**Kick-off: VTOL fixed-wing surveillance drone**

Our customer is a start-up that sells coast and wildfire watch by the hour. Its crews work from fields and car parks with no runway. It needs its first aircraft flying with paying users this season, then 60 a year.

**Flight**
- It takes off and lands vertically and flies on a wing between.
- Payload is 40 kg. It must carry that for an hour, or a 15 kg sensor for 5 hours, at 110 km/h or more.
- It must hover for 4 minutes per flight in all, about a minute at a time.
- Take-off mass stays under 150 kg, the authority's limit for light unmanned aircraft.
- The airframe takes 3.8 g, the light-aeroplane limit load.
- If cruise power fails, it must still land upright.

**Ground**
- It lands at a sink rate of 1.4 m/s, also while drifting over grass.
- It passes a shelter door 7 m wide. Taken apart, it fits a van with a 2.5 m load floor. Two people with hand tools put it together in 45 minutes.
- It works from -5 to 40 °C and in light rain.
- One action from outside must make every drive dead.

**Sensor**
The customer's sensors hang under the belly on four M6 screws on an 80 mm square. They need an opening of at least 120 x 120 mm, and 24 V and data through a 12-pole M16 plug.

**Money**
Aim for a build cost of 60,000 euros without the sensor. Tooling must be cheap enough to pay for before the first sale.

**Makers**
We have an assembly hall with bonding jigs. Our suppliers cover castings, forgings, composites, mouldings, machining, sheet and tube work, plastics forming, woodwork, printing, electronics and catalogue parts.

## Design

**Hover and cruise need different power**

I assume a lift-to-drag ratio of 8 and a 70% efficient propeller. At 150 kg and 110 km/h, cruise takes 1,472 N / 8 x 30.6 m/s / 0.7 = 8 kW. Five hours make 40 kWh. My lithium packs hold 2.84 kWh in 16 kg, so electric cruise would need about 225 kg of cells. Petrol at 0.6 kg/kWh needs 24 kg.

Hover on four 1,168 mm rotors takes about 7 kW each, 28 kW in all. An engine of that size would idle through the cruise. So a petrol engine cruises and batteries lift. Tilting rotors would save one drive, but their hinges would carry all the lift and tie landing to the forward drive. Four fixed rotors and a pusher keep the two apart.

**Booms around a pusher**

A nose propeller would blow over the sensor, so the engine sits behind the pod. Two booms 1,850 mm apart pass it, carry the rotors 1,672 mm apart fore and aft, and run on to an inverted-V tail that ties them together.

Rotors of 800 mm would raise hover power by 1,168 / 800, to 41 kW. Larger ones would reach over the 660 mm pusher's disc, which in plan is only 11 mm away.

The wing spans 6 m and has about 2.7 m². At 146 kg and 110 km/h its lift coefficient is 1,432 N / (572 Pa x 2.7 m²) = 0.93. A 5 m wing of the same chords would need 1.1, too near the stall.

**Price decides the skins, and mass pays**

Carbon sandwich would save about 12 kg. It needs a mould and hours of hand lay-up for every skin, 60 times a year, and the price aim rules that out. I form polycarbonate sheet over simple tools, and PET round the tank, because petrol cracks polycarbonate. Wing and tail skins are 1 mm over rigid foam. They are split at the chord plane so that they release from their tools.

The specified empty mass, 83 kg with batteries, is that of a carbon airframe. I expect metal spars and formed skins to add almost 13 kg and the harness almost 4. I therefore size the structure for 146 kg at take-off. That leaves 46.4 kg: a 40 kg sensor with 8.7 litres, or 17 kg with a full tank.

**The wing's load path**

At 3.8 g each half-wing lifts 2,350 N outside the pod, 1.22 m from the root rib. Less some 600 N m for the weight of wings and booms, that leaves 2,250 N m. The centre spar is a 57 x 3.3 mm tube of 7075 with a section modulus of 7,070 mm³, so it sees 318 MPa. 6061 would yield at 276. A 56 x 2.8 mm tube would see 380, and at 1.5 times that it would be at its breaking strength, with nothing left for its pin holes.

Outside the field joint a folded 7075 channel tapers with the wing. Where the joiner ends, 1.5 m out, the lift beyond is 1,130 N at 0.70 m. Less some 80 N m for weight, that puts 710 N m on 1,750 mm³, or 406 MPa, so the channel governs and not the centre spar. Ribs are laser-cut aluminium or plywood; root and boom ribs are milled. Polycarbonate grows 4 mm more than the spar over 50 K (42e-6 x 1,883 x 50), so the ribs beyond the joiner slide on a waxed spar.

**Pod and sensor**

Plywood frames, 9 mm at wing and legs, are laser-cut and bonded to two 15 mm box rails; a 12 mm firewall stands behind them. The rotationally moulded 40 litre tank has a sealed bay between the two frames that hold the wing.

The sensor hangs from a 4.76 mm plate across the rails. A landing at 1.4 m/s is estimated to bring about 5 g, more than the 3.8 of flight. That is 1,962 N, half to each side, 30 mm inside the rail bolts: 29 N m and about 105 MPa at the plate's central hole, against 276. A 3 mm plate would see 260, close to its yield.

**Legs that bend**

Each leg is a 9.5 mm leaf of 7075, laser-cut and bent, widest at its outer bolt. A milled block clamps it to a 4.76 mm beam that ties left to right. A link to the next frame aft holds the block when a foot drags. I estimate 360 MPa on four legs at 1.6 m/s and 490 on two, against a yield of 503.

**What each drive must give**

- **Lift rotors:** the front pair carries up to 390 N and 20 N m each in hover. The motors are rated 18 N m, with 30 N m and 60 kgf for 10 s. Peak thrust is 4 x 589 / 1,432 = 1.6 times the weight.
- **Pusher:** the 275 cc two-stroke gives 23 N m at 7,500 rpm, 18 kW against the 8 kW of cruise. It drives directly on its own crank bearings.
- **Control surfaces:** 800 Pa, the full dynamic pressure at 130 km/h, over 0.066 m² at 41 mm makes 2.2 N m. The servos are rated 3 and peak at 5, through equal arms. Travel is 20° on the ailerons and 25° on the tail.
- **Throttle:** a seventh servo of the same type.

**Bought parts and wiring**

Engine, motors, controllers, propellers, servos, packs and avionics are bought. Four packs give 88.8 V and 32 Ah. They feed a 400 A fuse, a contactor and four 125 A outlets. Paired leads run through the wing into the booms.

The contactor's coil is fed from the lift packs as well as from the generator, so a dead engine does not stop the rotors. One switch on the hull breaks the contactor's coil, the ignition, and the enable lines of converter and generator unit. The petrol hose runs unbroken from the tank's valve to the injector, through its own grommet in the firewall.

**Building and opening it**

Frames, rails and loaded trays are bonded first, then the hull, legs, tank and deck go on. Wing harnesses are laid before the skins close and the foam is poured.

In the field, four M8 bolts hold the centre wing, two M4 screws the end of the deck that comes with it, and two M8 bolts each boom, whose plug mates as it is bolted up. Outer wings slide on 50.7 mm joiners in 50.8 mm bores, and each locks with one screw. The tail slides on at two sleeves. Packs lift out through the front hatch; the top cover opens the tank. Hinge rods draw out once a panel is off.

**Check against the brief**

- **Payload 40 kg:** to be tested. The sensor's plate holds at 3.8 g and at the 5 g estimated for a landing. One hour on 8.7 litres is to be tested.
- **15 kg for 5 hours at 110 km/h:** the mass fits, with 17 kg available, only if the estimated 99.6 kg empty holds; the first aircraft must be weighed. Endurance and speed are to be tested.
- **Under 150 kg:** met by loading to 146 kg at most; an airframe that comes out heavier costs fuel. Full payload and full tank never go together.
- **Hover, 4 minutes:** to be tested. 32 Ah x 0.8 / 315 A = 4.9 minutes, but climbing, cold and ageing cells cut into that. The front motors run above their continuous rating, so a hot one-minute hover must be tested as well.
- **3.8 g:** to be tested. At limit load the centre spar sees 318 MPa of 503. At 1.5 times that it sees 477, and some 500 at its pin holes, which take 5% of its section modulus. It breaks at about 570. The outer channel, without help from the skins, sees 406, and at 1.5 times that 609, which would break it. It must be folded from thicker sheet before release, and a load test of the whole wing comes before flight.
- **Landing with the forward drive dead:** provided for in the supply, to be tested.
- **1.4 m/s, also drifting:** to be tested. A landing on two legs leaves little margin.
- **7 m door:** met, 6.0 m.
- **2.5 m load floor:** met. The longest piece is an outer wing with its joiner, 2.22 m.
- **45 minutes, two people:** to be tested.
- **-5 to 40 °C:** to be tested; the outer wings' skins have room to grow. **Light rain:** lids are sealed and bays drained; to be tested.
- **One outside action:** missed. The stop switch cuts every drive, but on the hull it is reached between turning rotors. It must move to a wing tip, over 1.4 m outside their discs, and be tried there beside the compass. Its leads need plugs of their own at root and wing, with two contacts to each lead, as a single one that opened would stop the rotors in flight.
- **Sensor fixing, opening and plug:** met. The port is 140 x 136 mm, and the rails above it leave 125 mm between them.
- **60,000 euros and cheap tooling:** not costed. Formed skins, laser-cut frames, stock tubes and bought drives serve it. Quotes for parts and tools must settle both before any tool is ordered.
- **First aircraft this season, then 60 a year:** not shown. Delivery times and hours in the hall must be worked out.

Two more weak spots are mine. Rotor and pusher discs run close together in transition, and the control surfaces have no mass balance, so flutter must be cleared step by step. Discs that touch would bring the aircraft down. A 711 mm pusher would pass the rotors at 26 mm and reach 14 mm under them. One of 660 mm passes them at 51 mm and ends 11 mm short of them in plan, so that a blade bent up or down doesn't meet it. That costs about 2% in efficiency. How far booms and engine mounts sway must be measured before the first transition.

The model that follows still has the stop switch on the hull. Next:

1. Work out the switch's seat in the tip, its plugs, and the way of its leads through the wing.
2. Redraw the wing and the pod with them, and with a thicker outer spar.
3. Release the model only then: the switch and the outer spar hold it up.

design.py (build123d, millimetres) builds the pieces and their assembly, and ends with product, the parts list, where each made piece names the folder of its shop programs. Its other words: bodies: what moves as one, the first standing still; joins: how the copies of a body hold; joints: a tree, each at 0 in the pose drawn; loops: pins that close a linkage; cables: drawn only; order: each copy with the way it comes from, and how far; show: about six seconds of the product at work; carries: the load of its use; yearly: how many are made in a year; spec: the ratings, loads, sizes and flows of such a product; drives: what moves each axis; tools: tool points with their payload; balances: it walks, flies, swims or balances. Part 1 of 6:

FILE: design.py
"""Hybrid VTOL fixed-wing surveillance drone. x: along the left wing, y: aft from the nose, z: up from the floor."""

import math
from bisect import bisect
from collections import namedtuple
from functools import cache

from build123d import *


SPAN, LENGTH = 6000, 3080
SIDES = (1, -1)  # left, right
BOND, LEAD_IN = 0.08, 0.6  # glue line; chamfer of bores and spigots
RAW_PLAY, SLIDE_PLAY, CONE_IN = 0.4, 0.1, (0.3, 3)  # of a drawn tube in a glued bore; of a ground tube in a honed one; depth and length of their lead-in cones
POD_WALL, DECK_WALL, FOIL_WALL = 1.8, 1.5, 1
FLAP_WALL, PRINT_WALL = 0.8, 1.5
PLY, RIB_T = 6, 3.04  # light ribs and trays; aluminium ribs
CLEAR = {3: 3.4, 4: 4.5, 5: 5.5, 6: 6.6, 8: 9}  # ISO 273, medium


def sin(angle):
    return math.sin(math.radians(angle))


def cos(angle):
    return math.cos(math.radians(angle))


def tan(angle):
    return math.tan(math.radians(angle))


def pitched(y, z, angle):
    """A frame on the centre line whose y axis rises aft by angle."""
    return Plane((0, y, z), (1, 0, 0), (0, -sin(angle), cos(angle)))


# Wing. Its own frame has c aft along the chord from the root's leading edge, and h up from the chord
WING_Y, WING_Z, INCIDENCE = 1034, 636, 2
WING = pitched(WING_Y, WING_Z, -INCIDENCE)
ROOT_X, JOINT_X, TIP_X, SEAM = 315, 1050, 2933, 0.5
Foil = namedtuple("Foil", "x lead trail nose_up crest_up nose_down crest_down hinge_h")
FOILS = (Foil(ROOT_X, 0, 582, 48, 85, 30, 35, 6), Foil(JOINT_X, 68, 552, 41, 72, 26, 29, 6), Foil(TIP_X, 244, 552, 22, 36, 14, 15, 6))
TIP_ROWS = ((TIP_X, 0, 1, 0), (2955, 4, 0.92, 2), (2978, 16, 0.66, 8), (2992, 34, 0.4, 15), (SPAN / 2, 58, 0.2, 21))  # x, set-back, thickness, upsweep
FLAP_CHORD, FLAP_NOSE, FLAP_EDGE, FLAP_LENGTH, FLAP_GAP, COVE = 82, 12, FOIL_WALL, 810, 1.5, 8  # one profile for ailerons and ruddervators
HINGE_C, HINGE_H = FOILS[1].trail - FLAP_CHORD, FOILS[1].hinge_h
DROOP = math.degrees(math.atan2(HINGE_H, FLAP_CHORD))
HINGE_RIB_X = tuple(TIP_X - RIB_T - k * (FLAP_LENGTH + 2 * FLAP_GAP + RIB_T) for k in (2, 1, 0))
FLAP_MIDDLE = RIB_T / 2 + FLAP_GAP + FLAP_LENGTH / 2  # from a hinge rib to the servo's rib, which carries the middle hinge
SERVO_RIB_X = tuple(x + FLAP_MIDDLE for x in HINGE_RIB_X[:2])
SPAR_C, SPAR_H, SPAR_D, SPAR_WALL = 260, 14, 57, 3.3  # centre spar
REAR_SPAR_C, REAR_SPAR_H, REAR_SPAR_D = 400, 10, 20
JOINER_STOCK, JOINER_D, JOINER_X, LOCK_X, LOCK_WAY, LOCK_DISC_T = (51, 2.2), 50.7, (780, 1517), 1000, 12, 12.7
JOINER_KEY, JOINER_KEY_OUT = (3, 8), 4  # a pin that lies flush in a notch of the joint rib sets the joiner's depth and angle
RIB_PINS = ((SPAR_C, SPAR_H, SPAR_D / 2 - SPAR_WALL + 0.5, 50), (REAR_SPAR_C, REAR_SPAR_H, 7.5, 90))  # root and boom ribs are pinned to both spars: c, h, the pin's inner end, angle
PIN_SPOT_R, ROOT_PIN_SPOT, BOOM_PIN_SPOT = 7, 43, 39  # a scallop in the rib's edge, on which the slanted pin's drill starts square: radius, distance from the spar's axis
DRAG_SPAR_C, DRAG_SPAR_H, DRAG_SPAR_D, DRAG_SPAR_X = 438, 8, 16, (1015, JOINER_X[1])  # its inner end locates the outer wing
WING_ANTENNA = (985, 340)  # x, c
CHANNEL_C, CHANNEL_H, CHANNEL_DEPTH, CHANNEL_FLANGE, CHANNEL_T, CHANNEL_BEND = (292, 325), (14, 8), (49, 28), 21, 1.9, 7.6  # outer spar at root and tip
GROWTH = 4  # how far the tip of a polycarbonate skin moves along the metal in it over 50 K
CHANNEL_X = (JOINT_X + 1, TIP_X + GROWTH)
CHANNEL_PLAY, JIG_PIN = 0.7, 3  # round the flanges in each rib, more than the brake strays, and filled by a cast shim; a pin in the web stops the rib while that sets
RIB_END, RIB_MARGIN, RIB_PLAY, ROOT_RIB_T, BOOM_RIB_T = 452, 8, 0.2, 19.05, 25.4
INNER_RIBS = {"Root skin rib": ROOT_X + SEAM, "Centre wing rib": 610, "End rib": JOINT_X - SEAM - PLY}
OUTER_RIBS = {"Joint rib": (JOINT_X + SEAM, RIB_T), "Inner hinge rib": (HINGE_RIB_X[0], RIB_T), "Joiner rib": (1500, 4.76), "Inner servo rib": (SERVO_RIB_X[0], RIB_T),
              "Middle hinge rib": (HINGE_RIB_X[1], RIB_T), "Outer servo rib": (SERVO_RIB_X[1], RIB_T), "Tip hinge rib": (HINGE_RIB_X[2], RIB_T)}  # x, thickness
LEAD_WINDOW_AT, LEAD_WINDOW, WING_PLUG_AT, WING_PLUG = (336, 9), (68, 28), (350, 12), (30, 14)
ROOT_BOLT_X, ROOT_BOLT_Y, ROOT_BOLT_SEAT, ROOT_BOLT_LENGTH, ROOT_RIB_Y = 296, (1091, 1481), (658, 637), (90, 80), (1050, 1540)
ROOT_SLEEVE = (13, 30)  # the heads of the root bolts stand over the deck on sleeves, where they are seen and reached in the field
ROOT_POCKETS, POCKET_DEPTH, POCKET_RIM, MILL_ROUND = ((1054, 1074), (1101, 1262), (1332, 1420), (1448, 1471), (1498, 1536)), 17, 3.5, 6.5  # y from and to
HINGE_STOCK, HINGE_D, ROD_WAY, FLAP_WEB = (5.1, 0.5), 4.97, 5.4, 36  # the rod's tube, and what it is ground to; its way through what doesn't bear it
HINGE_BUSH, BUSH_GRIP, HINGE_BORE = (5, 7, 5), 0.02, 7.1  # pressed in each rib's lug, and bonded in the control surface on both sides of it
ROD_PLAY, ROD_GRIP_D, ROD_HEAD, ROD_HEAD_SHANK = 0.5, 14, (8, 2), (4, 10)  # the rod is drawn out at the wing joint by its head, which the end rib shuts in
HINGE_ROD_X = (JOINT_X + ROD_HEAD[1], TIP_X + GROWTH + 1)
HINGE_EYE, HINGE_NECK, FLAP_POCKET = 11, 8, (18, 19)  # middle hinge
COVE_WEB, COVE_WEB_H = (25.6, 3), 6.98  # it closes the torsion box ahead of each control surface
CORE_PLAY, CORE_WAY, SERVO_POCKET = 0.02, 12, ((-30, 66), 130)  # the foam's gap to what it sticks on; its way for a lead; its pocket from a servo's rib, and from the cove web
CORE_COVER, CELL_DRAFT, CELL_PLAY, POUR_HOLE = 6, 1, 0.3, (16, 8)  # foam over a cell; taper and play of its mandrel; the foam's lance: behind the leading edge, and size
Cell = namedtuple("Cell", "mouth front back end end_front end_back")  # x where its mandrel is drawn out, and the c that it spans there; the same at its far end
INNER_CELLS = (Cell(JOINT_X, 96, 150, ROOT_X + SEAM + PLY, 96, 150), Cell(JOINT_X, 196, 222, ROOT_X + SEAM + PLY, 196, 222))
OUTER_CELLS = (Cell(JOINT_X, 96, 143, TIP_X, 272, 291), Cell(JOINT_X, 151, 198, TIP_X, 299, 319), Cell(JOINT_X, 378, 424, SERVO_RIB_X[0] + SERVO_POCKET[0][0] + 1, 378, 424))
NOSE_LAP, NOSE_STRIP_T = 12, 0.4  # a strip inside each leading edge laps both skins
COMPASS, COMPASS_C = (44, 18, 8), 385  # in each tip cap, 2 m from the lift current

# Pod
NOSE_Z, CHINE_RISE, RIM_DROP, POD_END, BOW_END, LAP = 518, 6.5, 16, 1810, 1038, 30
BOW = pitched(0, NOSE_Z, CHINE_RISE)  # the chine lies in this plane
RIM = WING.offset(-RIM_DROP)  # the aft hull's rim lies in this one
PLAN = ((0, 0), (15, 38), (60, 82), (165, 150), (290, 212), (450, 266), (615, 295), (770, 309), (950, 316), (1300, 316), (1530, 316),
        (1600, 307), (1660, 269), (1730, 203), (1810, 146), (1900, 116))  # y, half width
HULL_ROWS = ((0, 0, 0.16, 0.75, 0.55), (15, 34, 0.16, 0.75, 0.55), (60, 88, 0.16, 0.75, 0.55), (165, 156, 0.16, 0.76, 0.56), (290, 200, 0.16, 0.78, 0.58),
             (450, 229, 0.15, 0.8, 0.62), (615, 250, 0.12, 0.8, 0.66), (770, 267, 0.08, 0.8, 0.7), (930, 279, 0.04, 0.8, 0.7), (1100, 277, 0.04, 0.8, 0.7),
             (1300, 270, 0.04, 0.8, 0.7), (1530, 262, 0.04, 0.8, 0.7), (1660, 234, 0.04, 0.8, 0.7), (1810, 182, 0.04, 0.8, 0.7), (1900, 160, 0.04, 0.8, 0.7))  # y, depth, lean, rise, crown
DOME_ROWS = ((0, 0, 0.15, 0.5, 0.5), (15, 17, 0.15, 0.5, 0.5), (60, 49, 0.15, 0.5, 0.5), (165, 108, 0.17, 0.5, 0.5), (290, 172, 0.2, 0.5, 0.48),
             (450, 216, 0.22, 0.5, 0.45), (615, 198, 0.22, 0.5, 0.45), (770, 138, 0.2, 0.5, 0.45), (900, 92, 0.15, 0.55, 0.5), (1034, 64, 0.1, 0.6, 0.55),
             (1100, 54, 0.08, 0.62, 0.57))  # y, height, lean, rise, crown
DECK_ROWS = ((1000, -9, 702, 0.09, 0.7, 0.57), (1034, 17, 700, 0.1, 0.6, 0.55), (1070, 42, 699, 0.17, 0.4, 0.53), (1130, 64, 698, 0.26, 0.2, 0.5),
             (1210, 73, 697, 0.3, 0.1, 0.5), (1300, 69, 695, 0.3, 0.05, 0.5), (1400, 57, 691, 0.3, 0.05, 0.5), (1500, 40, 683, 0.3, 0.1, 0.5),
             (1580, 21, 673, 0.28, 0.25, 0.5), (1660, -1, 661, 0.2, 0.45, 0.52), (1730, -1, 648, 0.16, 0.5, 0.55), (1810, -1, 632, 0.16, 0.5, 0.55),
             (1900, -1, 616, 0.16, 0.5, 0.55))  # y, height of the edge over the rim, z of the crown, lean, rise, crown
DECK_FRONT, LID_GAP, LAP_GAP = 0.6, 1.2, 0.14
HATCH_FRONT, HATCH_BACK, HATCH_SILL, HATCH_LATCH_Y = (218, 230, 347), (720, 300, 594), 37, (345, 590)  # each end: y of its middle, x and y of a point on its arc
COVER_C, COVER_WIDTH, COVER_CORNER, COVER_LATCH_C = (110, 590), 330, 3.3, (170, 540)
NUT_PLATE, NUT_PLATE_T, NUT_PLATE_HOLE = (38, 12), 4.76, 11
LAND, SEAL_T = 18, 2  # a land reaches so far to both sides of a lid's edge, under foam tape that is squeezed to this
SEAL_DEPTHS, LAND_DEPTHS = (DECK_WALL, DECK_WALL + SEAL_T), (DECK_WALL + SEAL_T, 2 * DECK_WALL + SEAL_T)
COVER_LEANS, COVER_MIDDLE_H = (4, 8), 65  # the cover's land and frame are formed nose up, turned about their middle
RIM_SCREW_C, RIM_SCREW_X, RIM_SCREW_INSET = (293, 417), 65, 13
COVER_FRAME, COVER_FRAME_T, COVER_LAND, COVER_LAND_T, COVER_SEAL = (6.5, 21), 2, 22, 3, 5  # inset and width of the frame under its rim; its land's reach; width of its seal
LAND_SPACER = (4.3, 9, COVER_FRAME_T)  # as high as the frame, under the deck's screws
RIVET_NUT_HOLE, RIVET_NUT_HEAD = 6, (9, 1)  # blind rivet nut M4
COVER_FRAME_DEPTHS = tuple(DECK_WALL + 2 * BOND + t for t in (0, COVER_FRAME_T))
COVER_LAND_DEPTHS = tuple(COVER_FRAME_DEPTHS[1] + RIVET_NUT_HEAD[1] + BOND + t for t in (0, COVER_LAND_T))  # the frame stops on the heads of the land's rivet nuts, which sets the seal's squeeze
RIM_SEAL, RIM_SEAL_ROWS = 7, ((2, 17), (40, 1.5), (330, 1.5), (560, 18), (620, 18))  # foam between the hull's rim and the wing: width; y along the rim, and height
CHINE_FILLET = (11, (-9, 7), 995)  # width, lap on bow and deck, and end
PORT, PORT_Y, PORT_CORNER, PORT_SCREWS = (140, 136), 920, 20, (158, 100)  # the sensor's opening in the belly
BOW_DRAINS, AFT_DRAINS, DRAIN_D = (680,), (1110, 1470, 1520), 10  # y of each bay's lowest point; two air the tank's bay
PITOT_TIP, PITOT_Z, PITOT_D = 55, 403, 6
SWITCH_AT, SWITCH_D, PANEL_NUT_SEAT = (1105, 0.24), 16, 2.1  # y, and how far round the hull from its rim
VENT_AT, VENT_D, VENT_MAST = (1590, 0.66), 8, 24  # the breather and the filler's drain end in masts under the belly
INLET_AT, INLET_D = (1620, 0.11), 40  # a louvre on each side airs the aft bay

# Legs
LEG_T, LEG_BEND = 9.53, 58
LEG_WIDTHS, LEG_SHOULDER = (40, 104, 68, 38), 50  # its width follows the moment: at the inner end, from the shoulder to the knee, under the knee, and at the foot
LEG_ROOT, LEG_RISE, LEG_SPLAY, LEG_FLANGE, TOE, TOE_RISE, TOE_ROUND = (105, 341), 13.5, 19, 73, 18, 2, 16
LEG_BOLTS, LEG_SPACER, LEG_BLOCK, BLOCK_WIDTH = (16, 60), (25, 20), (118, 20), 52
OUTER_SPACER_D = 40  # the outer spacer's rim keeps a leg from rolling when its foot is dragged
BLOCK_SEAT = (BLOCK_WIDTH + OUTER_SPACER_D) / 2
LEG_BLOCK_SCREWS, BLOCK_SLEEVE_D = (22, 42, 88, 108), 12  # two screws at each end of a block clamp it to the beam, through sleeves in the plywood
BLOCK_BACK, BLOCK_ROUND = ((20, BLOCK_WIDTH), (28, BLOCK_SEAT), (72, BLOCK_SEAT), (82, 16), (LEG_BLOCK[0], 16)), (3, 8)  # it steps in from the link's seat to the leg's, and to a tongue; outside and inside corners
LINK_T, LINK_DEPTH, LINK_SCREWS, LINK_TAB, LINK_TAB_AT = 4.76, 34, (8, 44), 14, (12, 89)  # a drag link runs from each leg block to the next frame aft
LEG_BEAM = ((0, 346), (80, 348), (130, 354.5), (180, 367.5), (211, 381.5), (220, 388), (220, 412), (140, 412), (80, 416), (0, 416))  # half of the plate that ties two legs
BEAM_T, BEAM_WINDOW, BEAM_WINDOW_Z, BEAM_HOLE, BEAM_HOLE_D = 4.76, (100, 44), 381, (96, 383), 18  # it is lightened along its neutral axis

# Inside the pod
Frame = namedtuple("Frame", "y t top")
NOSE_FRAME, BOW_FRAME, MAIN_FRAME, REAR_FRAME, FIREWALL = Frame(385, 6, 490), Frame(831, 9, 800), Frame(1074, 9, 611), Frame(1489, 9, 599), Frame(1786, 12, 800)
FIREWALL_FILLET_TOP = 580
LEG_FRAMES, LINK_FRAMES = (BOW_FRAME, REAR_FRAME), (MAIN_FRAME, FIREWALL)
LEG_Y = tuple(frame.y + frame.t + BEAM_T + BLOCK_WIDTH / 2 for frame in LEG_FRAMES)
FRAME_RIM, TAB, SLOT_PLAY = 36, 30, 0.1
FRAME_HEAD, FRAME_SEAL = 285, 12  # half the width of a main frame between the root ribs; depth of its top under the deck
WINDOW, WINDOW_Z, SCREEN_LAP, SCREEN_T = (420, 154, 28), 493, 15, 0.3  # the windows of both main frames, and the sheets that close them
DECK_RIB, DECK_RIB_WAY, DECK_RIB_SCREW = (180, 600), 36, (40, 614)  # width and lower edge; notch; x and z
RAIL_X, RAIL_Z, RAIL, RAIL_WALL = 70, 357, 15, 1.5
FLOOR_Z = RAIL_Z + RAIL
PACK, PACK_GAP, PACK_Y = (130, 191, 78), 0.1, (519, 711)
PACK_STOP, PACK_STOP_LENGTH, PACK_STOP_HOLE = (20, 25, 3), 180, 12  # an angle across the rails at each end of the packs: foot, height and wall
PACK_STOP_Y = (PACK_Y[0] - PACK[1] / 2 - SEAM, PACK_Y[1] + PACK[1] / 2 + SEAM)
PACK_STOP_NUT_Y = (PACK_STOP_Y[0] - PACK_STOP_HOLE, PACK_STOP_Y[1] + PACK_STOP_HOLE)
PAYLOAD_PLATE, PAYLOAD_PLATE_T, PAYLOAD_BOLT_PITCH, PAYLOAD_NUTS, PAYLOAD_WAY, PAYLOAD_SOCKET_Y, CLINCH_HOLE = (170, 146), 4.76, 130, 80, 56, 52, 8.7
SHELF_Z, SHELF_FRONT, SHELF_WELL, SHELF_TABS = NOSE_FRAME.top, 250, (280, 414), 215  # it lies under the front hatch; the packs pass through its well: width and front edge
TRAY_Z, TRAY_WIDTHS, TRAY_TABS = 490, (400, 190), (150, 26)
TANK, TANK_Y, TANK_ROUND, TANK_WALL = (520, 394, 228), 1285, (105, 45, 20), 3  # 40 litres
TANK_TOP = FLOOR_Z + TANK[2]
TANK_RIB, TANK_RIB_X = (20, 6), 110  # radius and depth, in its top and its bottom
NECK_Y, NECK_D, NECK_HEIGHT, FILLER_D, TANK_PORT_D = 1200, 50, 16, 38, 12
DOME, DOME_D, DOME_ROUND = (180, NECK_Y), 40, 6  # the breather stands on a dome, forward, where the air is in a climb
PUMP_Y, PUMP_NECK, PUMP_HOLE, PUMP_D, SUMP = 1372, (66, 8), 50, 46, (84, 12)  # the pump hangs in the tank, in a pot of 0.3 litres whose foot reaches into a sump
PUMP_SEAL_T, PUMP_HEAD, PUMP_PORTS, VALVE_THREAD = 2, 10, (11, -15), (10, 8)  # x of the shut-off valve and of the socket on its head
STRAP, TANK_STRAP_Y = (25, 1.5), (1145, 1425)
BRACKET_X, BRACKET_T, BRACKET_HEIGHT, BRACKET_BOLTS, BRACKET_TOP = (268, 304), 16, 66, ((280, 30), (280, 54)), (614, 601)  # bolts: x, depth under the top
LOOM_WAY, HOSE_WAY, FEED_WAY, LOOM_GROMMET, FIREWALL_WAY, FIREWALL_GROMMET = (278, 510), (262, 478), (26, 650), (20, 12), 600, (30, 24)
FUEL_WAY, FUEL_GROMMET = (106, 602), (12, 6.2)  # the petrol hose has a hole of its own in the firewall
ROOT_PLUG_AT, ROOT_PLUG_D, ROOT_NUT, ROOT_BARREL, ROOT_PLUG_END = (80, 640), 50, (57, 6), 24, 62  # the centre wing's harness is plugged into the main frame
POWER_PITCH, POWER_DROP, SIGNAL_CIRCLE = 14, 4, 36  # of the 8 mm contacts in root and boom plugs; their square lies under the root plug's middle, and its small contacts round it
TIE_Z, TIE_WIDTH, TIE_T, TIE_ANGLE, TIE_FOOT = 559, 48, 1.9, 57, (292, 22)  # a strap from the wing brackets to the engine's upper mounts; its feet: end and length
Unit = namedtuple("Unit", "size x y z sockets rows turn", defaults=[1, 0])
ON_SHELF, ON_TRAY = SHELF_Z + PLY, TRAY_Z + PLY
UNITS = {"Autopilot": Unit((94, 60, 30), -178, 408, ON_SHELF, 10, 2, 90), "Radio": Unit((90, 56, 24), -70, 362, ON_SHELF, 5),
         "Satellite receiver": Unit((60, 60, 22), -70, 288, ON_SHELF, 1), "Contactor": Unit((70, 56, 58), 183, 415, ON_SHELF, 6, 2, 90),
         "Fuse": Unit((100, 36, 30), 80, 366, ON_SHELF, 5), "Fuse block": Unit((110, 70, 40), 183, 556, ON_SHELF, 12, 2, 90),
         "Converter": Unit((110, 70, 26), 72, 300, ON_SHELF, 6), "Power unit": Unit((150, 90, 50), -75, 1560, ON_TRAY, 9),
         "Engine controller": Unit((110, 70, 30), 95, 1560, ON_TRAY, 7), "Starter battery": Unit((140, 48, 50), 0, 1670, ON_TRAY, 1)}
UNIT_EAR, UNIT_EAR_T, TEE_NUT_HOLE, SOCKET_D, SOCKET_HEIGHT, SOCKET_PITCH = 14, 3, 5.3, 11, 5, 16
FIN_WAY, FIN_PITCH, FIN_DEPTH, FIN_COUNT, FIN_WELL = 4, 7, 18, 11, 10  # the power unit's heat sink lies on the tray, and a fan draws the air through it
FAN, FAN_AT, FAN_PITCH, FAN_BORE, FAN_HUB, FAN_WAY, FAN_LEAD = (60, 25), (-50, 1560), 50, 57, 31, 52, (14, 1532)
DUCT_D, DUCT_FLANGE, DUCT_CONE, DUCT_LIP = 49, 3, 20, 2  # from the fan out through the belly
BOARD, BOARD_AT, BOARD_HOLES, BOARD_STANDOFF = (136, 84, 1.6), (-186, 548), (126, 74), 8  # it lies lengthwise
BOARD_PLUGS = {**{f"J{k + 1}": (-22 + 15 * k, 32) for k in range(6)}, **{f"J{k + 7}": (3 + 15 * k, -34) for k in range(4)},
               "J11": (-59, 10), "J12": (-59, -12), "J13": (-32, -34)}  # servos, controllers, two 8 V inlets, autopilot

# Booms and lift units
BOOM_X, BOOM_Z, BOOM_D, BOOM_WALL, BOOM_Y = 925, 574, 50, 1.8, (412, 2400)
FAIRING_Y, FAIRING_LEAN = (366, 2368), 0.035
FAIRING_ROWS = ((366, 0, 0, 0, 0.9), (376, 37, 19, 14, 0.9), (404, 63, 32, 30, 0.9), (440, 69, 33, 32, 0.9), (490, 61, 33, 32, 0.88), (580, 36, 32, 30, 0.7),
                (700, 31, 30, 30, 0.6), (900, 31, 31, 30, 0.56), (990, 33, 42, 32, 0.55), (1060, 33, 56, 33, 0.55), (1150, 33, 32.5, 33, 0.55), (1350, 33, 32.5, 33, 0.55),
                (1540, 33, 32.5, 33, 0.55), (1640, 33, 37, 32, 0.55), (1760, 31, 31, 30, 0.58), (1900, 32, 30, 30, 0.62), (1990, 40, 32, 31, 0.74), (2070, 60, 33, 32, 0.88),
                (2112, 64, 33, 32, 0.9), (2154, 60, 33, 32, 0.88), (2250, 34, 30, 30, 0.66), (2330, 29, 29, 29, 0.55), (2400, 29, 29, 29, 0.55))  # y, half width, above, below, fullness
MOTOR_Y, ESC_Y, SADDLE_Y = (440, 2112), (640, 1912), (1202, 1478)
MOTOR_D, MOTOR_HEIGHT, MOTOR_CIRCLE, MOUNT_TOP, MOUNT_PLATE, MOTOR_SPACER = 124, 62, 80, 28, 10, 6
MOTOR_HOLES = tuple((sx * MOTOR_CIRCLE / 2 * cos(30), sy * MOTOR_CIRCLE / 2 * sin(30)) for sx in SIDES for sy in SIDES)
MOUNT_RING, MOUNT_SIZE, CLOCK_PIN = 56, (80, 52), (4, 8)
MOTOR_Z = BOOM_Z + MOUNT_TOP + MOTOR_SPACER
ROTOR_D, ROTOR_PITCH, ROTOR_HUB, ROTOR_CIRCLE, SPIGOT = 1168, 420, (64, 20), 32, 10  # 46 x 16.5 inch
ROTORS = (("front left", 1, 0, -1, -12), ("front right", -1, 0, 1, 7), ("rear left", 1, 1, 1, -7), ("rear right", -1, 1, -1, -8))  # side, row, hand, parked angle
BLADE_ROWS = ((0, 0.42, 0.34), (0.12, 0.58, 0.23), (0.21, 0.88, 0.14), (0.32, 1, 0.11), (0.5, 0.88, 0.1), (0.7, 0.66, 0.09), (0.9, 0.42, 0.08), (1, 0.2, 0.08))  # radius, chord, thickness
ESC, ESC_EAR, ESC_PITCH, ESC_SPACER, ESC_LEAD = (54, 160, 30), 4, 176, 10, 55
COLLAR_D, COLLAR_Y, COLLAR_BOLT_Y, COLLAR_SEAT, COLLAR_CHAMFER = 58, (2369, 2455), (2385, 2432), 28, 3
COLLAR_PILOT = 49.7  # the boom's end is ground true to its honed bore, and centres the collar
SLEEVE_STOCK, SLEEVE_D, SLEEVE_Y, ROOT_TUBE_Y, CONE_SPIGOT = (47, 1.6), 46.7, (2290, 2797), (2642, 3000), 14
SLEEVE_SEAT, SLEEVE_PIN_Y, TAIL_SOCKET_Y, TAIL_CONTACT, PLUG_BACK = SLEEVE_D + SLIDE_PLAY, 2770, SLEEVE_Y[0] - 2.5, 14, 20
SEAM_STRIP, SEAM_STRIP_Y = (10, 0.75), (380, FAIRING_Y[1] - 2)  # inside the seam of the fairings
SADDLE_TOP, SADDLE_POST, SADDLE_LENGTH, SADDLE_WIDTH, SADDLE_WAY, BOOM_RIB_END = 620, 20, 26, 60, 40, 14  # the boom rib runs so far past each bolt
BOOM_LEAD_Y, BOOM_PLUG_Y, BOOM_PLUG, BOOM_PLUG_TOP, PLUG_FLOAT = (1349, 1391), 1370, (15, 74), 631, 0.6  # each boom plugs into the wing as it is bolted on
BOOM_WINDOW, BOOM_WINDOW_Z, BOOM_SLOT, BOOM_SLOT_DEPTH, BOOM_SOCKET_SEAT = (82, 26), 621, (19, 79, 5), 20, 617.5  # in the boom rib; the socket is screwed into it from below
BOOM_SOCKET, BOOM_SOCKET_TOP, BOOM_EARS, BOOM_EAR_T, BOOM_EAR_WAY = (18.6, 78), 637, 92, 4, (23, 112)  # plug and socket come out through openings in fairing and skin
BOOM_GROMMET, TAIL_GROMMET, SQUEEZE = (17.5, 15), (8, 4.5), 0.4  # hole and bore; oversize of rubber in its hole
BOOM_BOLT_SEAT, BOOM_BOLT_LENGTH = (665, 635), (60, 30)

# Engine. Its own frame has the origin on the crankshaft, at the back of the mount
ENGINE_Z, SHIELD_T, ISOLATOR, ISOLATOR_PITCH, ENGINE_MOUNT_T, ENGINE_PITCH = 520, 0.38, (40, 30), (124, 100), 6.35, 56
ENGINE_Y = FIREWALL.y + FIREWALL.t + SHIELD_T + ISOLATOR[1] + ENGINE_MOUNT_T
CYLINDER_Y, HUB_Y, THROTTLE_AT = 75, 185, (80, -80)
SHROUD_R, SHROUD_T, SHROUD_X, SHROUD_FLAT, SHROUD_SCREWS = 76, 0.91, (96, 196), 45, ((118, 50), (174, 50))
SHROUD_OUTLET = (76, 70, 5)  # behind each barrel: width, degrees, corner
STACK_AT, STACK_D, STACK_WALL, STACK_RUN, STACK_BEND, STACK_FLANGE, STACK_PITCH = (67, 70, 65), 22, 1, (28, 20), (48, 70), (52, 32), 38
PUSHER_D, PUSHER_PITCH, PUSHER_HUB, PUSHER_CIRCLE, PUSHER_ANGLE = 660, 457, (68, 26), 38, 10  # 26 x 18 inch; in plan it stays clear of the rotors' discs
SPINNER, SPINNER_TIP, SPINNER_SEAT, SPINNER_HEAD = (60, 46), 12, 38, 9

# Tail. A panel's own frame has s up the panel from the boom's axis, c aft from the leading edge, and h across it
TAIL_CHORD, TAIL_ANGLE, APEX_X = 360, 29.5, 113
TAIL_Y, TAIL_LENGTH, APEX_Z = LENGTH - TAIL_CHORD, (BOOM_X - APEX_X) / cos(TAIL_ANGLE), BOOM_Z + (BOOM_X - APEX_X) * tan(TAIL_ANGLE)
TAIL_FOIL = Foil(0, 0, TAIL_CHORD, 15, 17, 15, 17, 0)
TAIL_HINGE_C = TAIL_CHORD - FLAP_CHORD
TAIL_HINGE_RIB_S = (30, 30 + RIB_T + FLAP_LENGTH + 2 * FLAP_GAP)
TAIL_SERVO_S, TAIL_RIB_END, TAIL_TOP_RIB_S, TAIL_LOCK_S, TAIL_LEAD_C, APEX_RIB_X = TAIL_HINGE_RIB_S[0] + FLAP_MIDDLE, 259, 905, 880, 172, 80
TAIL_SPARS = ((95, 20, 1.8, 16, 4), (245, 12, 0.8, 10, 1))  # c, diameter, wall, and the same of its joiner
TAIL_CORE_C = {"nose": (0, TAIL_SPARS[0][0]), "middle": (TAIL_SPARS[0][0], TAIL_LEAD_C), "aft": (TAIL_LEAD_C, TAIL_SPARS[1][0] - 2)}  # strips of foam that part at the spars and at the lead's way
TAIL_BAYS = ((TAIL_HINGE_RIB_S[0] + RIB_T + BOND, TAIL_SERVO_S - BOND), (TAIL_SERVO_S + RIB_T + BOND, TAIL_HINGE_RIB_S[1] - BOND))
BESIDE_SERVO = {"Lower": (TAIL_BAYS[0][0], TAIL_BAYS[0][1] + SERVO_POCKET[0][0]), "Upper": (TAIL_BAYS[1][0] + SERVO_POCKET[0][1], TAIL_BAYS[1][1])}
TAIL_CORES = {"Nose tail core": ("nose", TAIL_BAYS), **{f"{where} {strip} tail core": (strip, [span]) for where, span in BESIDE_SERVO.items() for strip in ("middle", "aft")}}
TAIL_SPAR_END, TAIL_SPAR_HOLES, TAIL_JOINER_BEND, TAIL_JOINER_LEG = 915, (20.24, 12.2), 65, 80  # 20.24: a 51/64 inch drill
BUSH_BORE, BUSH_LENGTHS = 38, (2 * (TAIL_Y + TAIL_SPARS[0][0] - SLEEVE_Y[1]), 24)  # each spar passes through a bush in the root tube
TAIL_ROD_S = (BOOM_D / 2 + ROD_PLAY, TAIL_LENGTH + 17.5)  # between the root tube and the skin of the apex
PANELS = {side: Plane((side * BOOM_X, TAIL_Y, BOOM_Z), (-side * cos(TAIL_ANGLE), 0, sin(TAIL_ANGLE)), (-sin(TAIL_ANGLE), 0, -side * cos(TAIL_ANGLE))) for side in SIDES}
APEX = Plane((0, TAIL_Y, APEX_Z), (1, 0, 0), (0, 0, 1))

# Servo linkage, in the frame of its control surface: u along the hinge from the servo's rib, y aft, z up
PUSHROD, ARM, ARM_FACE, ARM_T, BALL_WIDTH, ROD_END, ROD_LENGTH = 85, 34, 17.4, 2.5, 6, 21, 60
SERVO, SERVO_OFFSET, SERVO_DEPTH, SERVO_EARS, SERVO_HOLES, SPLINE = (40.4, 20, 36.7), 10.1, 26.7, (54.5, 2.5), (49.5, 10), (5.9, 14.1)  # standard servo case, 25-tooth spline
ARM_BOSS = ARM_FACE - SPLINE[1]  # through the arm's eye
BAY_U, BAY_FRAME, BAY_WAY, BAY_SCREWS, BAY_COVER_T = 31, (60, 104), (46, 60), (-37, 37), 0.91  # a flush cover on a frame under each servo
BAY_HOLE, BAY_HOLES = 50, (-20, 0, 20)  # three bores make its opening, as an outer skin is longer than the router
ARM_SLOT, ARM_SLOT_AT = (12, 32), (18, 9)  # u, and y from the middle of the cover
HORN_T, HORN_FOOT, HORN_EYE = 1.52, (14, 30), 9
HORN_SCREW_U, HORN_SCREWS, HORN_BLOCK, HORN_BLOCK_T = 8.2, (11, 26), (7.6, FLAP_WEB - 0.6), 9.53  # two screws hold the foot to a block that fills the cell between the webs
FLAP_WEDGE = math.degrees(math.asin(FLAP_NOSE / math.hypot(FLAP_CHORD, FLAP_EDGE)) - math.atan2(FLAP_EDGE, FLAP_CHORD))


# ---------------------------------------------------------------- Sculpted surfaces

def between(rows, at):
    """The row at that place, on curves that pass through the given rows and never overshoot them."""
    k = min(max(bisect([row[0] for row in rows], at) - 1, 0), len(rows) - 2)
    a, b = rows[k], rows[k + 1]

    def slope(i, j):
        p, q = ((rows[n + 1][j] - rows[n][j]) / (rows[n + 1][0] - rows[n][0]) for n in (max(i - 1, 0), min(i, len(rows) - 2)))
        return 2 * p * q / (p + q) if p * q > 0 else 0

    h = b[0] - a[0]
    t = (at - a[0]) / h
    return [(1 + 2 * t) * (1 - t) ** 2 * a[j] + t * (1 - t) ** 2 * h * slope(k, j) + t * t * (3 - 2 * t) * b[j] + t * t * (t - 1) * h * slope(k + 1, j)
            for j in range(1, len(a))]


@cache
def blunt(rows):
    """Rows against the root of the distance from the first, which rounds a nose."""
    return tuple((math.sqrt(row[0] - rows[0][0]), *row[1:]) for row in rows)


def along(rows, y):
    return between(blunt(rows), math.sqrt(max(y - rows[0][0], 1e-4)))


def bezier(points, t):
    while len(points) > 1:
        points = [a + (b - a) * t for a, b in zip(points, points[1:])]
    return points[0]


def spline(points):
    return Edge.make_spline([Vector(p) for p in points], parameters=list(range(len(points))))


def closed(curves, *corners):
    """A wire of splines through each list of points in turn, joined and closed by lines over the corners."""
    edges, way = [spline(c) for c in curves], []
    for a, b in zip(curves, curves[1:]):
        way += [(a[-1], b[0])]
    back = [curves[-1][-1], *corners, curves[0][0]]
    way += list(zip(back, back[1:]))
    return Wire(edges + [Edge.make_line(p, q) for p, q in way if (Vector(p) - Vector(q)).length > 1e-6])


def chine_z(y):
    return NOSE_Z + y * tan(CHINE_RISE)


def rim_z(y):
    return RIM.origin.Z - (y - RIM.origin.Y) * tan(INCIDENCE)


# A form gives, for each y: half width, z of the edge, height of the crown over it, and the lean, rise and crown of its arch
@cache
def hull_form(y):
    depth, *arch = along(HULL_ROWS, y)
    step, blend = chine_z(y) - rim_z(y), 20
    edge = min(chine_z(y), rim_z(y)) - max(blend - abs(step), 0) ** 2 / (4 * blend)
    return along(PLAN, y)[0], edge, -depth, *arch


@cache
def dome_form(y):
    return along(PLAN, y)[0], chine_z(y), *along(DOME_ROWS, y)


@cache
def deck_form(y):
    over, top, *arch = between(DECK_ROWS, y)
    return along(PLAN, y)[0], rim_z(y) + over, top - rim_z(y) - over, *arch


def fairing_top_form(y):
    half, above, _, full = along(FAIRING_ROWS, y)
    return half, BOOM_Z, above, FAIRING_LEAN, full, full


def fairing_bottom_form(y):
    half, _, below, full = along(FAIRING_ROWS, y)
    return half, BOOM_Z, -below, FAIRING_LEAN, min(full, 0.58), min(full, 0.58)


def under(form, y, k, depth):
    """The point at depth under a form's skin, and the outward normal there; k runs from 0 at the edge to 1 at the crown."""
    def skin(y, k):
        half, edge, high, lean, rise, crown = form(y)
        frame = [complex(half, 0), complex(half * (1 - lean), high * rise), complex(half * crown, high), complex(0, high)]
        return bezier(frame, max(k, 0)) + 3 * min(k, 0) * (frame[1] - frame[0]) + edge * 1j

    p, step = skin(y, k), 1e-3
    run, turn = (skin(y + step, k) - p) / step, skin(y, k + step) - skin(y, k - step)
    normal = (turn.imag, run.imag * turn.real - run.real * turn.imag, -turn.real)
    size = math.copysign(math.hypot(*normal), form(y)[2])
    normal = tuple(n / size for n in normal)
    return tuple(v - depth * n for v, n in zip((p.real, y, p.imag), normal)), normal


def on_station(form, frame, station, k, depth):
    """Where the line k, at depth under the skin, crosses the frame's plane y = station."""
    origin, ahead = tuple(frame.origin), tuple(frame.y_dir)
    y = origin[1] + station
    for _ in range(80):
        point = under(form, y, k, depth)[0]
        miss = station - sum((p - o) * a for p, o, a in zip(point, origin, ahead))
        if abs(miss) < 1e-4:
            break
        y += miss
    return point


def above(form, frame, x, y, depth):
    """The point at depth under the skin that lies over x, y of the frame, and the normal, both in that frame."""
    low, high = -0.2, 1
    for _ in range(20):
        k = (low + high) / 2
        point = on_station(form, frame, y, k, depth)
        low, high = (k, high) if point[0] > abs(x) else (low, k)
    nx, ny, nz = under(form, point[1], k, depth)[1]
    normal = Vector(math.copysign(nx, x), ny, nz)
    return Vector(x, y, frame.to_local_coords(Vector(point)).Z), Vector(normal.X, normal.dot(frame.y_dir), normal.dot(frame.z_dir))


def half_width(form, y, z, depth):
    """How far from the centre line the surface at depth under a skin is, at y and z."""
    low, high = 0, 1
    for _ in range(20):
        k = (low + high) / 2
        point = on_station(form, Plane.XY, y, k, depth)
        low, high = (k, high) if (point[2] - z) * form(y)[2] < 0 else (low, k)
    return point[0]


def skin_height(form, frame, plane, u, v, depth):
    """How far the surface at depth under a skin stands over u, v of a plane that lies close to it."""
    point = plane.from_local_coords((u, v, 0))
    for _ in range(2):
        near, normal = above(form, frame, point.X, point.Y, depth)
        point += plane.z_dir * ((near - point).dot(normal) / normal.dot(plane.z_dir))
    return plane.to_local_coords(point).Z


def mirrored(plane, side):
    return Plane(*(Vector(side * v.X, v.Y, v.Z) for v in (plane.origin, plane.x_dir, plane.z_dir)))


def arch(form, y, t, depth, first=0.0):
    """x, z along the arch that a plate from y to y + t can have at depth under the skin."""
    half = []
    for k in evenly(first, 1, 14):
        x, middle, z = on_station(form, Plane.XY, y + t / 2, k, depth)
        nx, ny, nz = under(form, middle, k, depth)[1]
        back = abs(ny) * t / 2 / (nx * nx + nz * nz)
        half.append((x - nx * back, z - nz * back, 0))
    return half + [(-x, z, 0) for x, z, _ in half[-2::-1]]


def from_nose(first, last, count):
    """Stations that lie closer toward a rounded nose."""
    return tuple(first + (last - first) * (k / count) ** 2 * (1.6 - 0.6 * k / count) for k in range(count + 1))


def evenly(first, last, count):
    return tuple(first + (last - first) * k / count for k in range(count + 1))


def lid(form, frame, stations, depth, skirt):
    """The solid at depth under a form's skin, in the frame: lofted through arches that run on past the edge into a skirt."""
    sections = []
    for station in stations:
        half = [frame.to_local_coords(Vector(on_station(form, frame, station, k, depth))) for k in evenly(-0.1, 1, 11)]
        half = [(p.X, station, p.Z) for p in half]
        foot = half[0][0] + 0.1 * abs(skirt - half[0][2])
        sections.append(closed([half + [(-x, y, z) for x, y, z in half[-2::-1]]], (-foot, station, skirt), (foot, station, skirt)))
    return Solid.make_loft(sections)


def slab(x, y, z):
    """The box between these pairs of coordinates."""
    return Solid.make_box(*(abs(b - a) for a, b in (x, y, z)), Plane(tuple(min(pair) for pair in (x, y, z))))


def rod(start, way, d, length):
    """A cylinder from start along way: a drill's hole, or a boss."""
    return Solid.make_cylinder(d / 2, length, Plane(start, z_dir=way))


def drill(holes):
    """Takes holes (start, way, diameter, depth) out of the part in hand."""
    add([rod(*hole[:4]) for hole in holes], mode=Mode.SUBTRACT)


def foil_at(x):
    a, b = FOILS[:2] if x <= JOINT_X else FOILS[1:]
    return Foil(*(u + (v - u) * (x - a.x) / (b.x - a.x) for u, v in zip(a, b)))


def foil_point(foil, up, t, depth=0.0):
    """c + h j on the upper (1) or lower (-1) surface, at depth under it; t is 0 at the nose and 1 at the hinge, past which the surface runs straight."""
    nose, crest = (foil.nose_up, foil.crest_up) if up > 0 else (foil.nose_down, foil.crest_down)
    run, end = foil.trail - FLAP_CHORD - foil.lead, FLAP_NOSE + up * foil.hinge_h
    slope = (end - FLAP_EDGE) / FLAP_CHORD
    frame = [0j, nose * 1j, complex(0.3 * run, crest), complex(0.7 * run, end + 0.3 * run * slope), complex(run, end)]
    way = 4 * bezier([b - a for a, b in zip(frame, frame[1:])], min(t, 1))
    p = bezier(frame, min(t, 1)) + way * max(t - 1, 0) - 1j * depth * way / abs(way)
    return complex(foil.lead + p.real, up * p.imag)


def foil_reach(foil, up, c, depth=0.0):
    """The t at which the surface reaches c."""
    low, high = 0, 1.6
    for _ in range(40):
        t = (low + high) / 2
        low, high = (t, high) if foil_point(foil, up, t, depth).real < c else (low, t)
    return t


def foil_height(foil, up, c, depth=0.0):
    return foil_point(foil, up, foil_reach(foil, up, c, depth), depth).imag


def foil_curve(foil, up, last_c, depth, first=0.0):
    return [foil_point(foil, up, t, depth) for t in evenly(first, foil_reach(foil, up, last_c, depth), 24)]


def foil_face(foil, last_c, depth=FOIL_WALL + BOND):
    """The section at depth under both surfaces, from the nose to last_c."""
    lower, upper = ([(p.real, p.imag, 0) for p in foil_curve(foil, up, last_c, depth)] for up in (-1, 1))
    return Face(closed([upper[::-1], lower]))


def nose_curves(foil, depth, lap=NOSE_LAP):
    """The lower and the upper surface at depth, from the nose to lap behind it."""
    curves = []
    for up in (-1, 1):
        low, high = 0, 0.5
        for _ in range(30):
            t = (low + high) / 2
            low, high = (t, high) if abs(foil_point(foil, up, t, FOIL_WALL) - foil_point(foil, up, 0, FOIL_WALL)) < lap else (low, t)
        curves.append([foil_point(foil, up, k, depth) for k in evenly(0, t, 6)])
    return curves


def nose_section(foil, place, depths, lap=NOSE_LAP):
    """The band between two depths round the nose; place turns c and h into a point."""
    outer, inner = ([place(p.real, p.imag) for p in (*upper[::-1], *lower[1:])] for lower, upper in (nose_curves(foil, depth, lap) for depth in depths))
    return closed([outer, inner[::-1]])


def nose_band(foil, first, last, depths, lap=NOSE_LAP):
    return Solid.make_loft([nose_section(foil(abs(x)), lambda c, h: (x, c, h), depths, lap) for x in evenly(first, last, 4)])


NOSE_DEPTHS = (FOIL_WALL + BOND, FOIL_WALL + BOND + NOSE_STRIP_T)
NOSE_ROOM = ((-1, NOSE_DEPTHS[1] + BOND), NOSE_LAP + 0.5)  # what ribs and cores leave for the strip


def rib_face(foil, last_c):
    return foil_face(foil, last_c) - Face(nose_section(foil, lambda c, h: (c, h, 0), *NOSE_ROOM))

def foil_lid(ends, up, past, depth, skirt):
    """The solid at depth under one surface of a straight-tapered panel. ends: (x, foil) twice; it runs on by past beyond the trailing edge."""
    sections = []
    for x, foil in ends:
        curve = [(x, p.real, p.imag) for p in foil_curve(foil, up, foil.trail + past, depth, -0.015)]
        sections.append(closed([curve], (x, curve[-1][1] + 1, -up * skirt), (x, curve[0][1] - 1, -up * skirt)))
    return Solid.make_loft(sections, ruled=True)


def foil_core(ends, share, first, last):
    """The room between both skins of a panel, from x = first to last, over that share of their run."""
    sections = []
    for x, foil in ends(12):
        lower, upper = ([foil_point(foil, up, t, FOIL_WALL + CORE_PLAY) for t in evenly(0, share * foil_reach(foil, up, foil.trail + 8, FOIL_WALL), 24)] for up in (-1, 1))
        sections.append(closed([[(x, p.real, p.imag) for p in curve] for curve in (upper[::-1], lower)]))
    return Solid.make_loft(sections, ruled=True) & slab((first, last), (-20, 700), (-100, 100))


def foil_shell(ends, up, over):
    """One skin of a panel as it is formed, before it is trimmed; over: how much further its tool runs at each end."""
    return foil_lid(ends(over), up, 4, 0, 10) - foil_lid(ends(over + 2), up, 8, FOIL_WALL, 12)


# ---------------------------------------------------------------- Skins of the pod

def bow_stations(depth):
    return *from_nose(0.6 + depth, 300, 14)[:-1], *evenly(300, BOW_END + 25 + depth, 28)


@cache
def bow_body(depth):
    return lid(hull_form, BOW, bow_stations(depth), depth, 75 + depth)


@cache
def aft_hull_body(depth):
    """The aft hull is one wall slimmer than the bow, and laps inside it"""
    return lid(hull_form, RIM, evenly(-LAP - 15 - depth, POD_END - WING_Y + 45 + depth, 36), POD_WALL + LAP_GAP + depth, 75 + depth)


@cache
def dome_body(depth):
    return lid(dome_form, BOW, bow_stations(depth), depth, -40 - depth)


@cache
def deck_body(depth):
    return lid(deck_form, RIM, evenly(-24 - depth, POD_END - WING_Y + 30 + depth, 36), depth, -25 - depth)


def sill_x(y, height=HATCH_SILL, depth=0):
    """Half the width of the dome at the hatch's lower edge."""
    low, high = 0, 1
    for _ in range(20):
        k = (low + high) / 2
        point = BOW.to_local_coords(Vector(on_station(dome_form, BOW, y, k, depth)))
        low, high = (k, high) if point.Z < height else (low, k)
    return point.X


def hatch_ends(inset):
    """In plan, the band between the hatch's front and rear edges."""
    (front, x0, y0), (back, x1, y1) = HATCH_FRONT, HATCH_BACK
    with BuildSketch(Plane.XY.offset(-1)) as plan:
        with BuildLine():
            ThreePointArc((-x0, y0), (0, front), (x0, y0))
            ThreePointArc((-x1, y1), (0, back), (x1, y1))
            for side in SIDES:
                Polyline((side * x0, y0), (side * 340, y0), (side * 340, y1), (side * x1, y1))
        make_face()
        if inset:
            offset(amount=-inset, kind=Kind.INTERSECTION)
    return plan.sketch


def hatch_opening(inset=0):
    """In plan, the opening in the fore deck, or the smaller one in its land."""
    edge = [(sill_x(y, HATCH_SILL + 0.7 * inset, LAND_DEPTHS[1]) if inset else sill_x(y) + LID_GAP, y, 0) for y in evenly(HATCH_FRONT[0] - 5, HATCH_BACK[0] + 5, 16)]
    with BuildSketch() as opening:
        add(Face(closed([edge, [(-x, y, z) for x, y, z in edge[::-1]]])))
        add(hatch_ends(inset).moved(Pos(0, 0, 1)), mode=Mode.INTERSECT)
        fillet([corner for corner in opening.vertices() if abs(corner.X) > 100], 6.5)
    return opening.sketch


@cache
def deck_joint(ahead):
    """In the bow's plan, a line so far ahead of the centre deck's front edge."""
    points = (RIM.from_local_coords(above(deck_form, RIM, x, DECK_FRONT - ahead, DECK_WALL / 2)[0]) for x in evenly(-ROOT_X, ROOT_X, 22))
    return [(point.X, BOW.to_local_coords(point).Y, -1) for point in points]


def fore_deck_plan():
    """Its rear edge follows the front edge of the centre deck."""
    edge = deck_joint(SEAL_T)
    return Face(closed([edge], (330, edge[-1][1], -1), (330, -10, -1), (-330, -10, -1), (-330, edge[0][1], -1)))


def cover_opening(inset=0):
    with BuildSketch() as plan:
        with Locations((0, sum(COVER_C) / 2)):
            RectangleRounded(COVER_WIDTH - 2 * inset, COVER_C[1] - COVER_C[0] - 2 * inset, COVER_CORNER)
    return plan.sketch


PORT_ON_BOW = BOW.to_local_coords(above(hull_form, Plane.XY, 0, PORT_Y, 0)[0]).Y
PORT_DEPTH = -340  # under the bow, in its frame


def port_opening(outset=0):
    with BuildSketch(Plane.XY.offset(PORT_DEPTH)) as plan:
        with Locations((0, PORT_ON_BOW)):
            RectangleRounded(PORT[0] + 2 * outset, PORT[1] + 2 * outset, PORT_CORNER + outset)
    return plan.sketch


@cache
def port_nuts():
    """On the belly's outer face, in the bow's frame."""
    spots = (above(hull_form, BOW, sx * PORT_SCREWS[0] / 2, PORT_ON_BOW + sy * PORT_SCREWS[1] / 2, -0.02) for sx in SIDES for sy in SIDES)
    return [Plane(point, z_dir=normal) for point, normal in spots]


Latch = namedtuple("Latch", "plate lid deck")


def latches(form, frame, spots):
    """For each x, y on a lid's edge and the way out from the lid: the planes of the nut plate's top, and of the screws' seats on lid and deck."""
    found = []
    for x, y, way in spots:
        point, normal = above(form, frame, x, y, 0)
        plane = Plane(point, Vector(way) - normal * normal.dot(Vector(way)), normal)
        top = min(skin_height(form, frame, plane, u * NUT_PLATE[0] / 2, v * NUT_PLATE[1] / 2, LAND_DEPTHS[1]) for u in SIDES for v in SIDES)
        seats = [(u * NUT_PLATE_HOLE, 0, skin_height(form, frame, plane, u * (NUT_PLATE_HOLE - 3.8), 0, -0.1)) for u in (-1, 1)]
        planes = [Plane(plane.from_local_coords(at), plane.x_dir, normal) for at in ((0, 0, top), *seats)]
        found += [Latch(*(mirrored(p, side) for p in planes)) for side in (SIDES if x else SIDES[:1])]
    return found


@cache
def hatch_latches():
    return latches(dome_form, BOW, [(0, HATCH_FRONT[0], (0, -1, 0)), *((sill_x(y), y, (0, 0, -1)) for y in HATCH_LATCH_Y), (0, HATCH_BACK[0], (0, 1, 0))])


def on_deck(x, c):
    """The plane that touches the deck there, in the rim's frame."""
    point, normal = above(deck_form, RIM, x, c, 0)
    return Plane(point, z_dir=normal)


@cache
def cover_screws(kind):
    """Beside each of the lid's screws one in the deck holds the land; the rim screws stand between them."""
    edge, (front, back) = COVER_WIDTH / 2, COVER_C
    spots = {"lid": [(edge - NUT_PLATE_HOLE, c) for c in COVER_LATCH_C], "deck": [(edge + NUT_PLATE_HOLE, c) for c in COVER_LATCH_C],
             "rim": [*((edge - NUT_PLATE_HOLE, c) for c in RIM_SCREW_C), (RIM_SCREW_X, front + RIM_SCREW_INSET), (RIM_SCREW_X, back - RIM_SCREW_INSET)]}
    return [on_deck(side * x, c) for x, c in spots[kind] for side in SIDES]


def cover_holes(d, *kinds):
    return [through(plane, d, depth=12) for kind in kinds for plane in cover_screws(kind)]


def through(plane, d, above=2, depth=6):
    """A hole square to a plane."""
    return plane.origin + plane.z_dir * above, -plane.z_dir, d, depth


def latch_holes(found, on="lid"):
    return [through(getattr(latch, on), 4.5) for latch in found]


def land_holes(found):
    return [through(plane, 4.5, depth=10) for latch in found for plane in (latch.lid, latch.deck)]


def seen_from(frame, holes):
    return [(frame.to_local_coords(Vector(start)), Vector(Vector(way).dot(axis) for axis in (frame.x_dir, frame.y_dir, frame.z_dir)), *rest) for start, way, *rest in holes]


def leg_plane(side, y):
    """The top of a leg's flange, from its inner end outward."""
    return mirrored(Plane((LEG_ROOT[0], y, LEG_ROOT[1]), (cos(LEG_RISE), 0, sin(LEG_RISE)), (-sin(LEG_RISE), 0, cos(LEG_RISE))), side)


def leg_holes(y):
    planes = [leg_plane(side, y) for side in SIDES]
    return [(plane.from_local_coords((at, 0, -2)), plane.z_dir, d + 1, 18) for plane in planes for at, d in zip(LEG_BOLTS, (LEG_SPACER[0], OUTER_SPACER_D))]


def on_hull(side, y, k):
    point, normal = under(hull_form, y, k, POD_WALL + LAP_GAP)
    return mirrored(Plane(point, Vector(normal).cross(Vector(0, 1, 0)), normal), side)


def drains(ys):
    return [(above(hull_form, Plane.XY, 0, y, -3)[0], (0, 0, 1), DRAIN_D, 12) for y in ys]


def duct_mouth():
    point, normal = above(hull_form, Plane.XY, *FAN_AT, POD_WALL + LAP_GAP)
    return Plane(point, z_dir=normal)


def bow_holes():
    return [*seen_from(BOW, [((0, PITOT_TIP + 25, PITOT_Z), (0, 1, 0), PITOT_D + 0.2, 60), *leg_holes(LEG_Y[0]), *drains(BOW_DRAINS)]),
            *(through(plane, RIVET_NUT_HOLE) for plane in port_nuts())]


def aft_hull_holes():
    return seen_from(RIM, [through(on_hull(1, *SWITCH_AT), SWITCH_D + 0.5), *(through(on_hull(side, *VENT_AT), VENT_D + 0.3) for side in SIDES),
                           *(through(on_hull(side, *INLET_AT), INLET_D, depth=8) for side in SIDES), (duct_mouth().origin - Vector(0, 0, 6), (0, 0, 1), DUCT_D + 1, 16),
                           *leg_holes(LEG_Y[1]), *drains(AFT_DRAINS)])


def deck_holes():
    return seen_from(RIM, [((side * ROOT_BOLT_X, y, 700), (0, 0, -1), 15, 65) for side in SIDES for y in ROOT_BOLT_Y]) + cover_holes(CLEAR[4], "deck")


def make_bow():
    with BuildPart() as bow:
        add(bow_body(0))
        add(slab((-400, 400), (-10, BOW_END), (-400, -BOND)), mode=Mode.INTERSECT)
        add(bow_body(POD_WALL), mode=Mode.SUBTRACT)
        extrude(port_opening(), 100, dir=(0, 0, 1), mode=Mode.SUBTRACT)
        drill(bow_holes())
    return bow.part


def make_aft_hull():
    with BuildPart() as hull:
        add(aft_hull_body(0))
        add(slab((-400, 400), (-LAP, POD_END - WING_Y), (-400, -BOND)), mode=Mode.INTERSECT)
        add(aft_hull_body(POD_WALL), mode=Mode.SUBTRACT)
        drill(aft_hull_holes())
    return hull.part


@cache
def dome_shell():
    return dome_body(0) - dome_body(DECK_WALL)


def make_fore_deck():
    with BuildPart() as deck:
        add(dome_shell())
        split(bisect_by=Plane.XY.offset(BOND), keep=Keep.TOP)
        extrude(fore_deck_plan(), 300, dir=(0, 0, 1), mode=Mode.INTERSECT)
        extrude(hatch_opening(), 300, dir=(0, 0, 1), mode=Mode.SUBTRACT)
        drill(latch_holes(hatch_latches(), "deck"))
    return deck.part


def make_front_hatch():
    with BuildPart() as hatch:
        add(dome_shell())
        split(bisect_by=Plane.XY.offset(HATCH_SILL), keep=Keep.TOP)
        extrude(hatch_ends(LID_GAP), 300, dir=(0, 0, 1), mode=Mode.INTERSECT)
        drill(latch_holes(hatch_latches()))
    return hatch.part


def make_centre_deck():
    with BuildPart() as deck:
        add(deck_body(0))
        add(slab((SEAM - ROOT_X, ROOT_X - SEAM), (DECK_FRONT, POD_END - WING_Y), (BOND, 150)), mode=Mode.INTERSECT)
        add(deck_body(DECK_WALL), mode=Mode.SUBTRACT)
        extrude(cover_opening(), 150, dir=(0, 0, 1), mode=Mode.SUBTRACT)
        drill(deck_holes())
    return deck.part


def make_top_cover():
    with BuildPart() as cover:
        add(deck_body(0))
        add(slab((LID_GAP - COVER_WIDTH / 2, COVER_WIDTH / 2 - LID_GAP), (COVER_C[0] + LID_GAP, COVER_C[1] - LID_GAP), (0, 150)), mode=Mode.INTERSECT)
        add(deck_body(DECK_WALL), mode=Mode.SUBTRACT)
        drill(cover_holes(CLEAR[4], "lid", "rim"))
    return cover.part


# ---------------------------------------------------------------- Lands, seals and the sensor's port

def hatch_ring(outer, inner):
    """The hatch's land or its seal, between two depths."""
    with BuildPart() as ring:
        add(dome_body(outer))
        split(bisect_by=Plane.XY.offset(HATCH_SILL - LAND), keep=Keep.TOP)
        extrude(hatch_ends(-LAND), 300, dir=(0, 0, 1), mode=Mode.INTERSECT)
        add(dome_body(inner), mode=Mode.SUBTRACT)
        extrude(hatch_opening(LAND), 300, dir=(0, 0, 1), mode=Mode.SUBTRACT)
        drill(land_holes(hatch_latches()))
    return ring.part


def make_hatch_land():
    return hatch_ring(*LAND_DEPTHS)


def make_hatch_seal():
    return hatch_ring(*SEAL_DEPTHS)


LAND_RING, FRAME_RING = (Plane(Pos(0, sum(COVER_C) / 2, COVER_MIDDLE_H) * Rot(lean, 0, 0) * Pos(0, -sum(COVER_C) / 2, -COVER_MIDDLE_H)) for lean in COVER_LEANS)  # in the rim's frame


def cover_land_holes():
    return seen_from(LAND_RING, cover_holes(RIVET_NUT_HOLE, "lid", "rim", "deck"))


def cover_ring_body(ring, depth):
    return ring.location.inverse() * deck_body(depth)


def cover_box(inset):
    return slab((inset - COVER_WIDTH / 2, COVER_WIDTH / 2 - inset), (COVER_C[0] + inset, COVER_C[1] - inset), (0, 150))


def make_cover_land():
    with BuildPart() as land:
        add(cover_ring_body(LAND_RING, COVER_LAND_DEPTHS[0]))
        add(cover_box(-LAND), mode=Mode.INTERSECT)
        add(cover_ring_body(LAND_RING, COVER_LAND_DEPTHS[1]), mode=Mode.SUBTRACT)
        extrude(cover_opening(COVER_LAND), 150, dir=(0, 0, 1), mode=Mode.SUBTRACT)
        drill(cover_land_holes())
    return land.part


def cover_foam(outer, inner, holes=()):
    """Foam tape on the land, between two insets from the opening's edge."""
    with BuildPart() as foam:
        add(deck_body(DECK_WALL))
        add(cover_box(outer), mode=Mode.INTERSECT)
        add([deck_body(COVER_LAND_DEPTHS[0]), cover_box(inner), *(rod(*hole) for hole in holes)], mode=Mode.SUBTRACT)
    return foam.part


def make_land_seal():
    return cover_foam(-LAND, 0, cover_holes(RIVET_NUT_HEAD[0] + 0.5, "deck"))


def make_cover_seal():
    """It is narrow and soft, so that the cover's rim can squeeze it by a third between the screws."""
    return cover_foam(LID_GAP, LID_GAP + COVER_SEAL)


def cover_frame_ends():
    """In its own frame. It keeps its inset at the middle of its front edge and at its rear corners."""
    return [FRAME_RING.to_local_coords(above(deck_form, RIM, x, c, DECK_WALL)[0]).Y for x, c in ((0, COVER_C[0] + COVER_FRAME[0]), (COVER_WIDTH / 2, COVER_C[1] - COVER_FRAME[0]))]
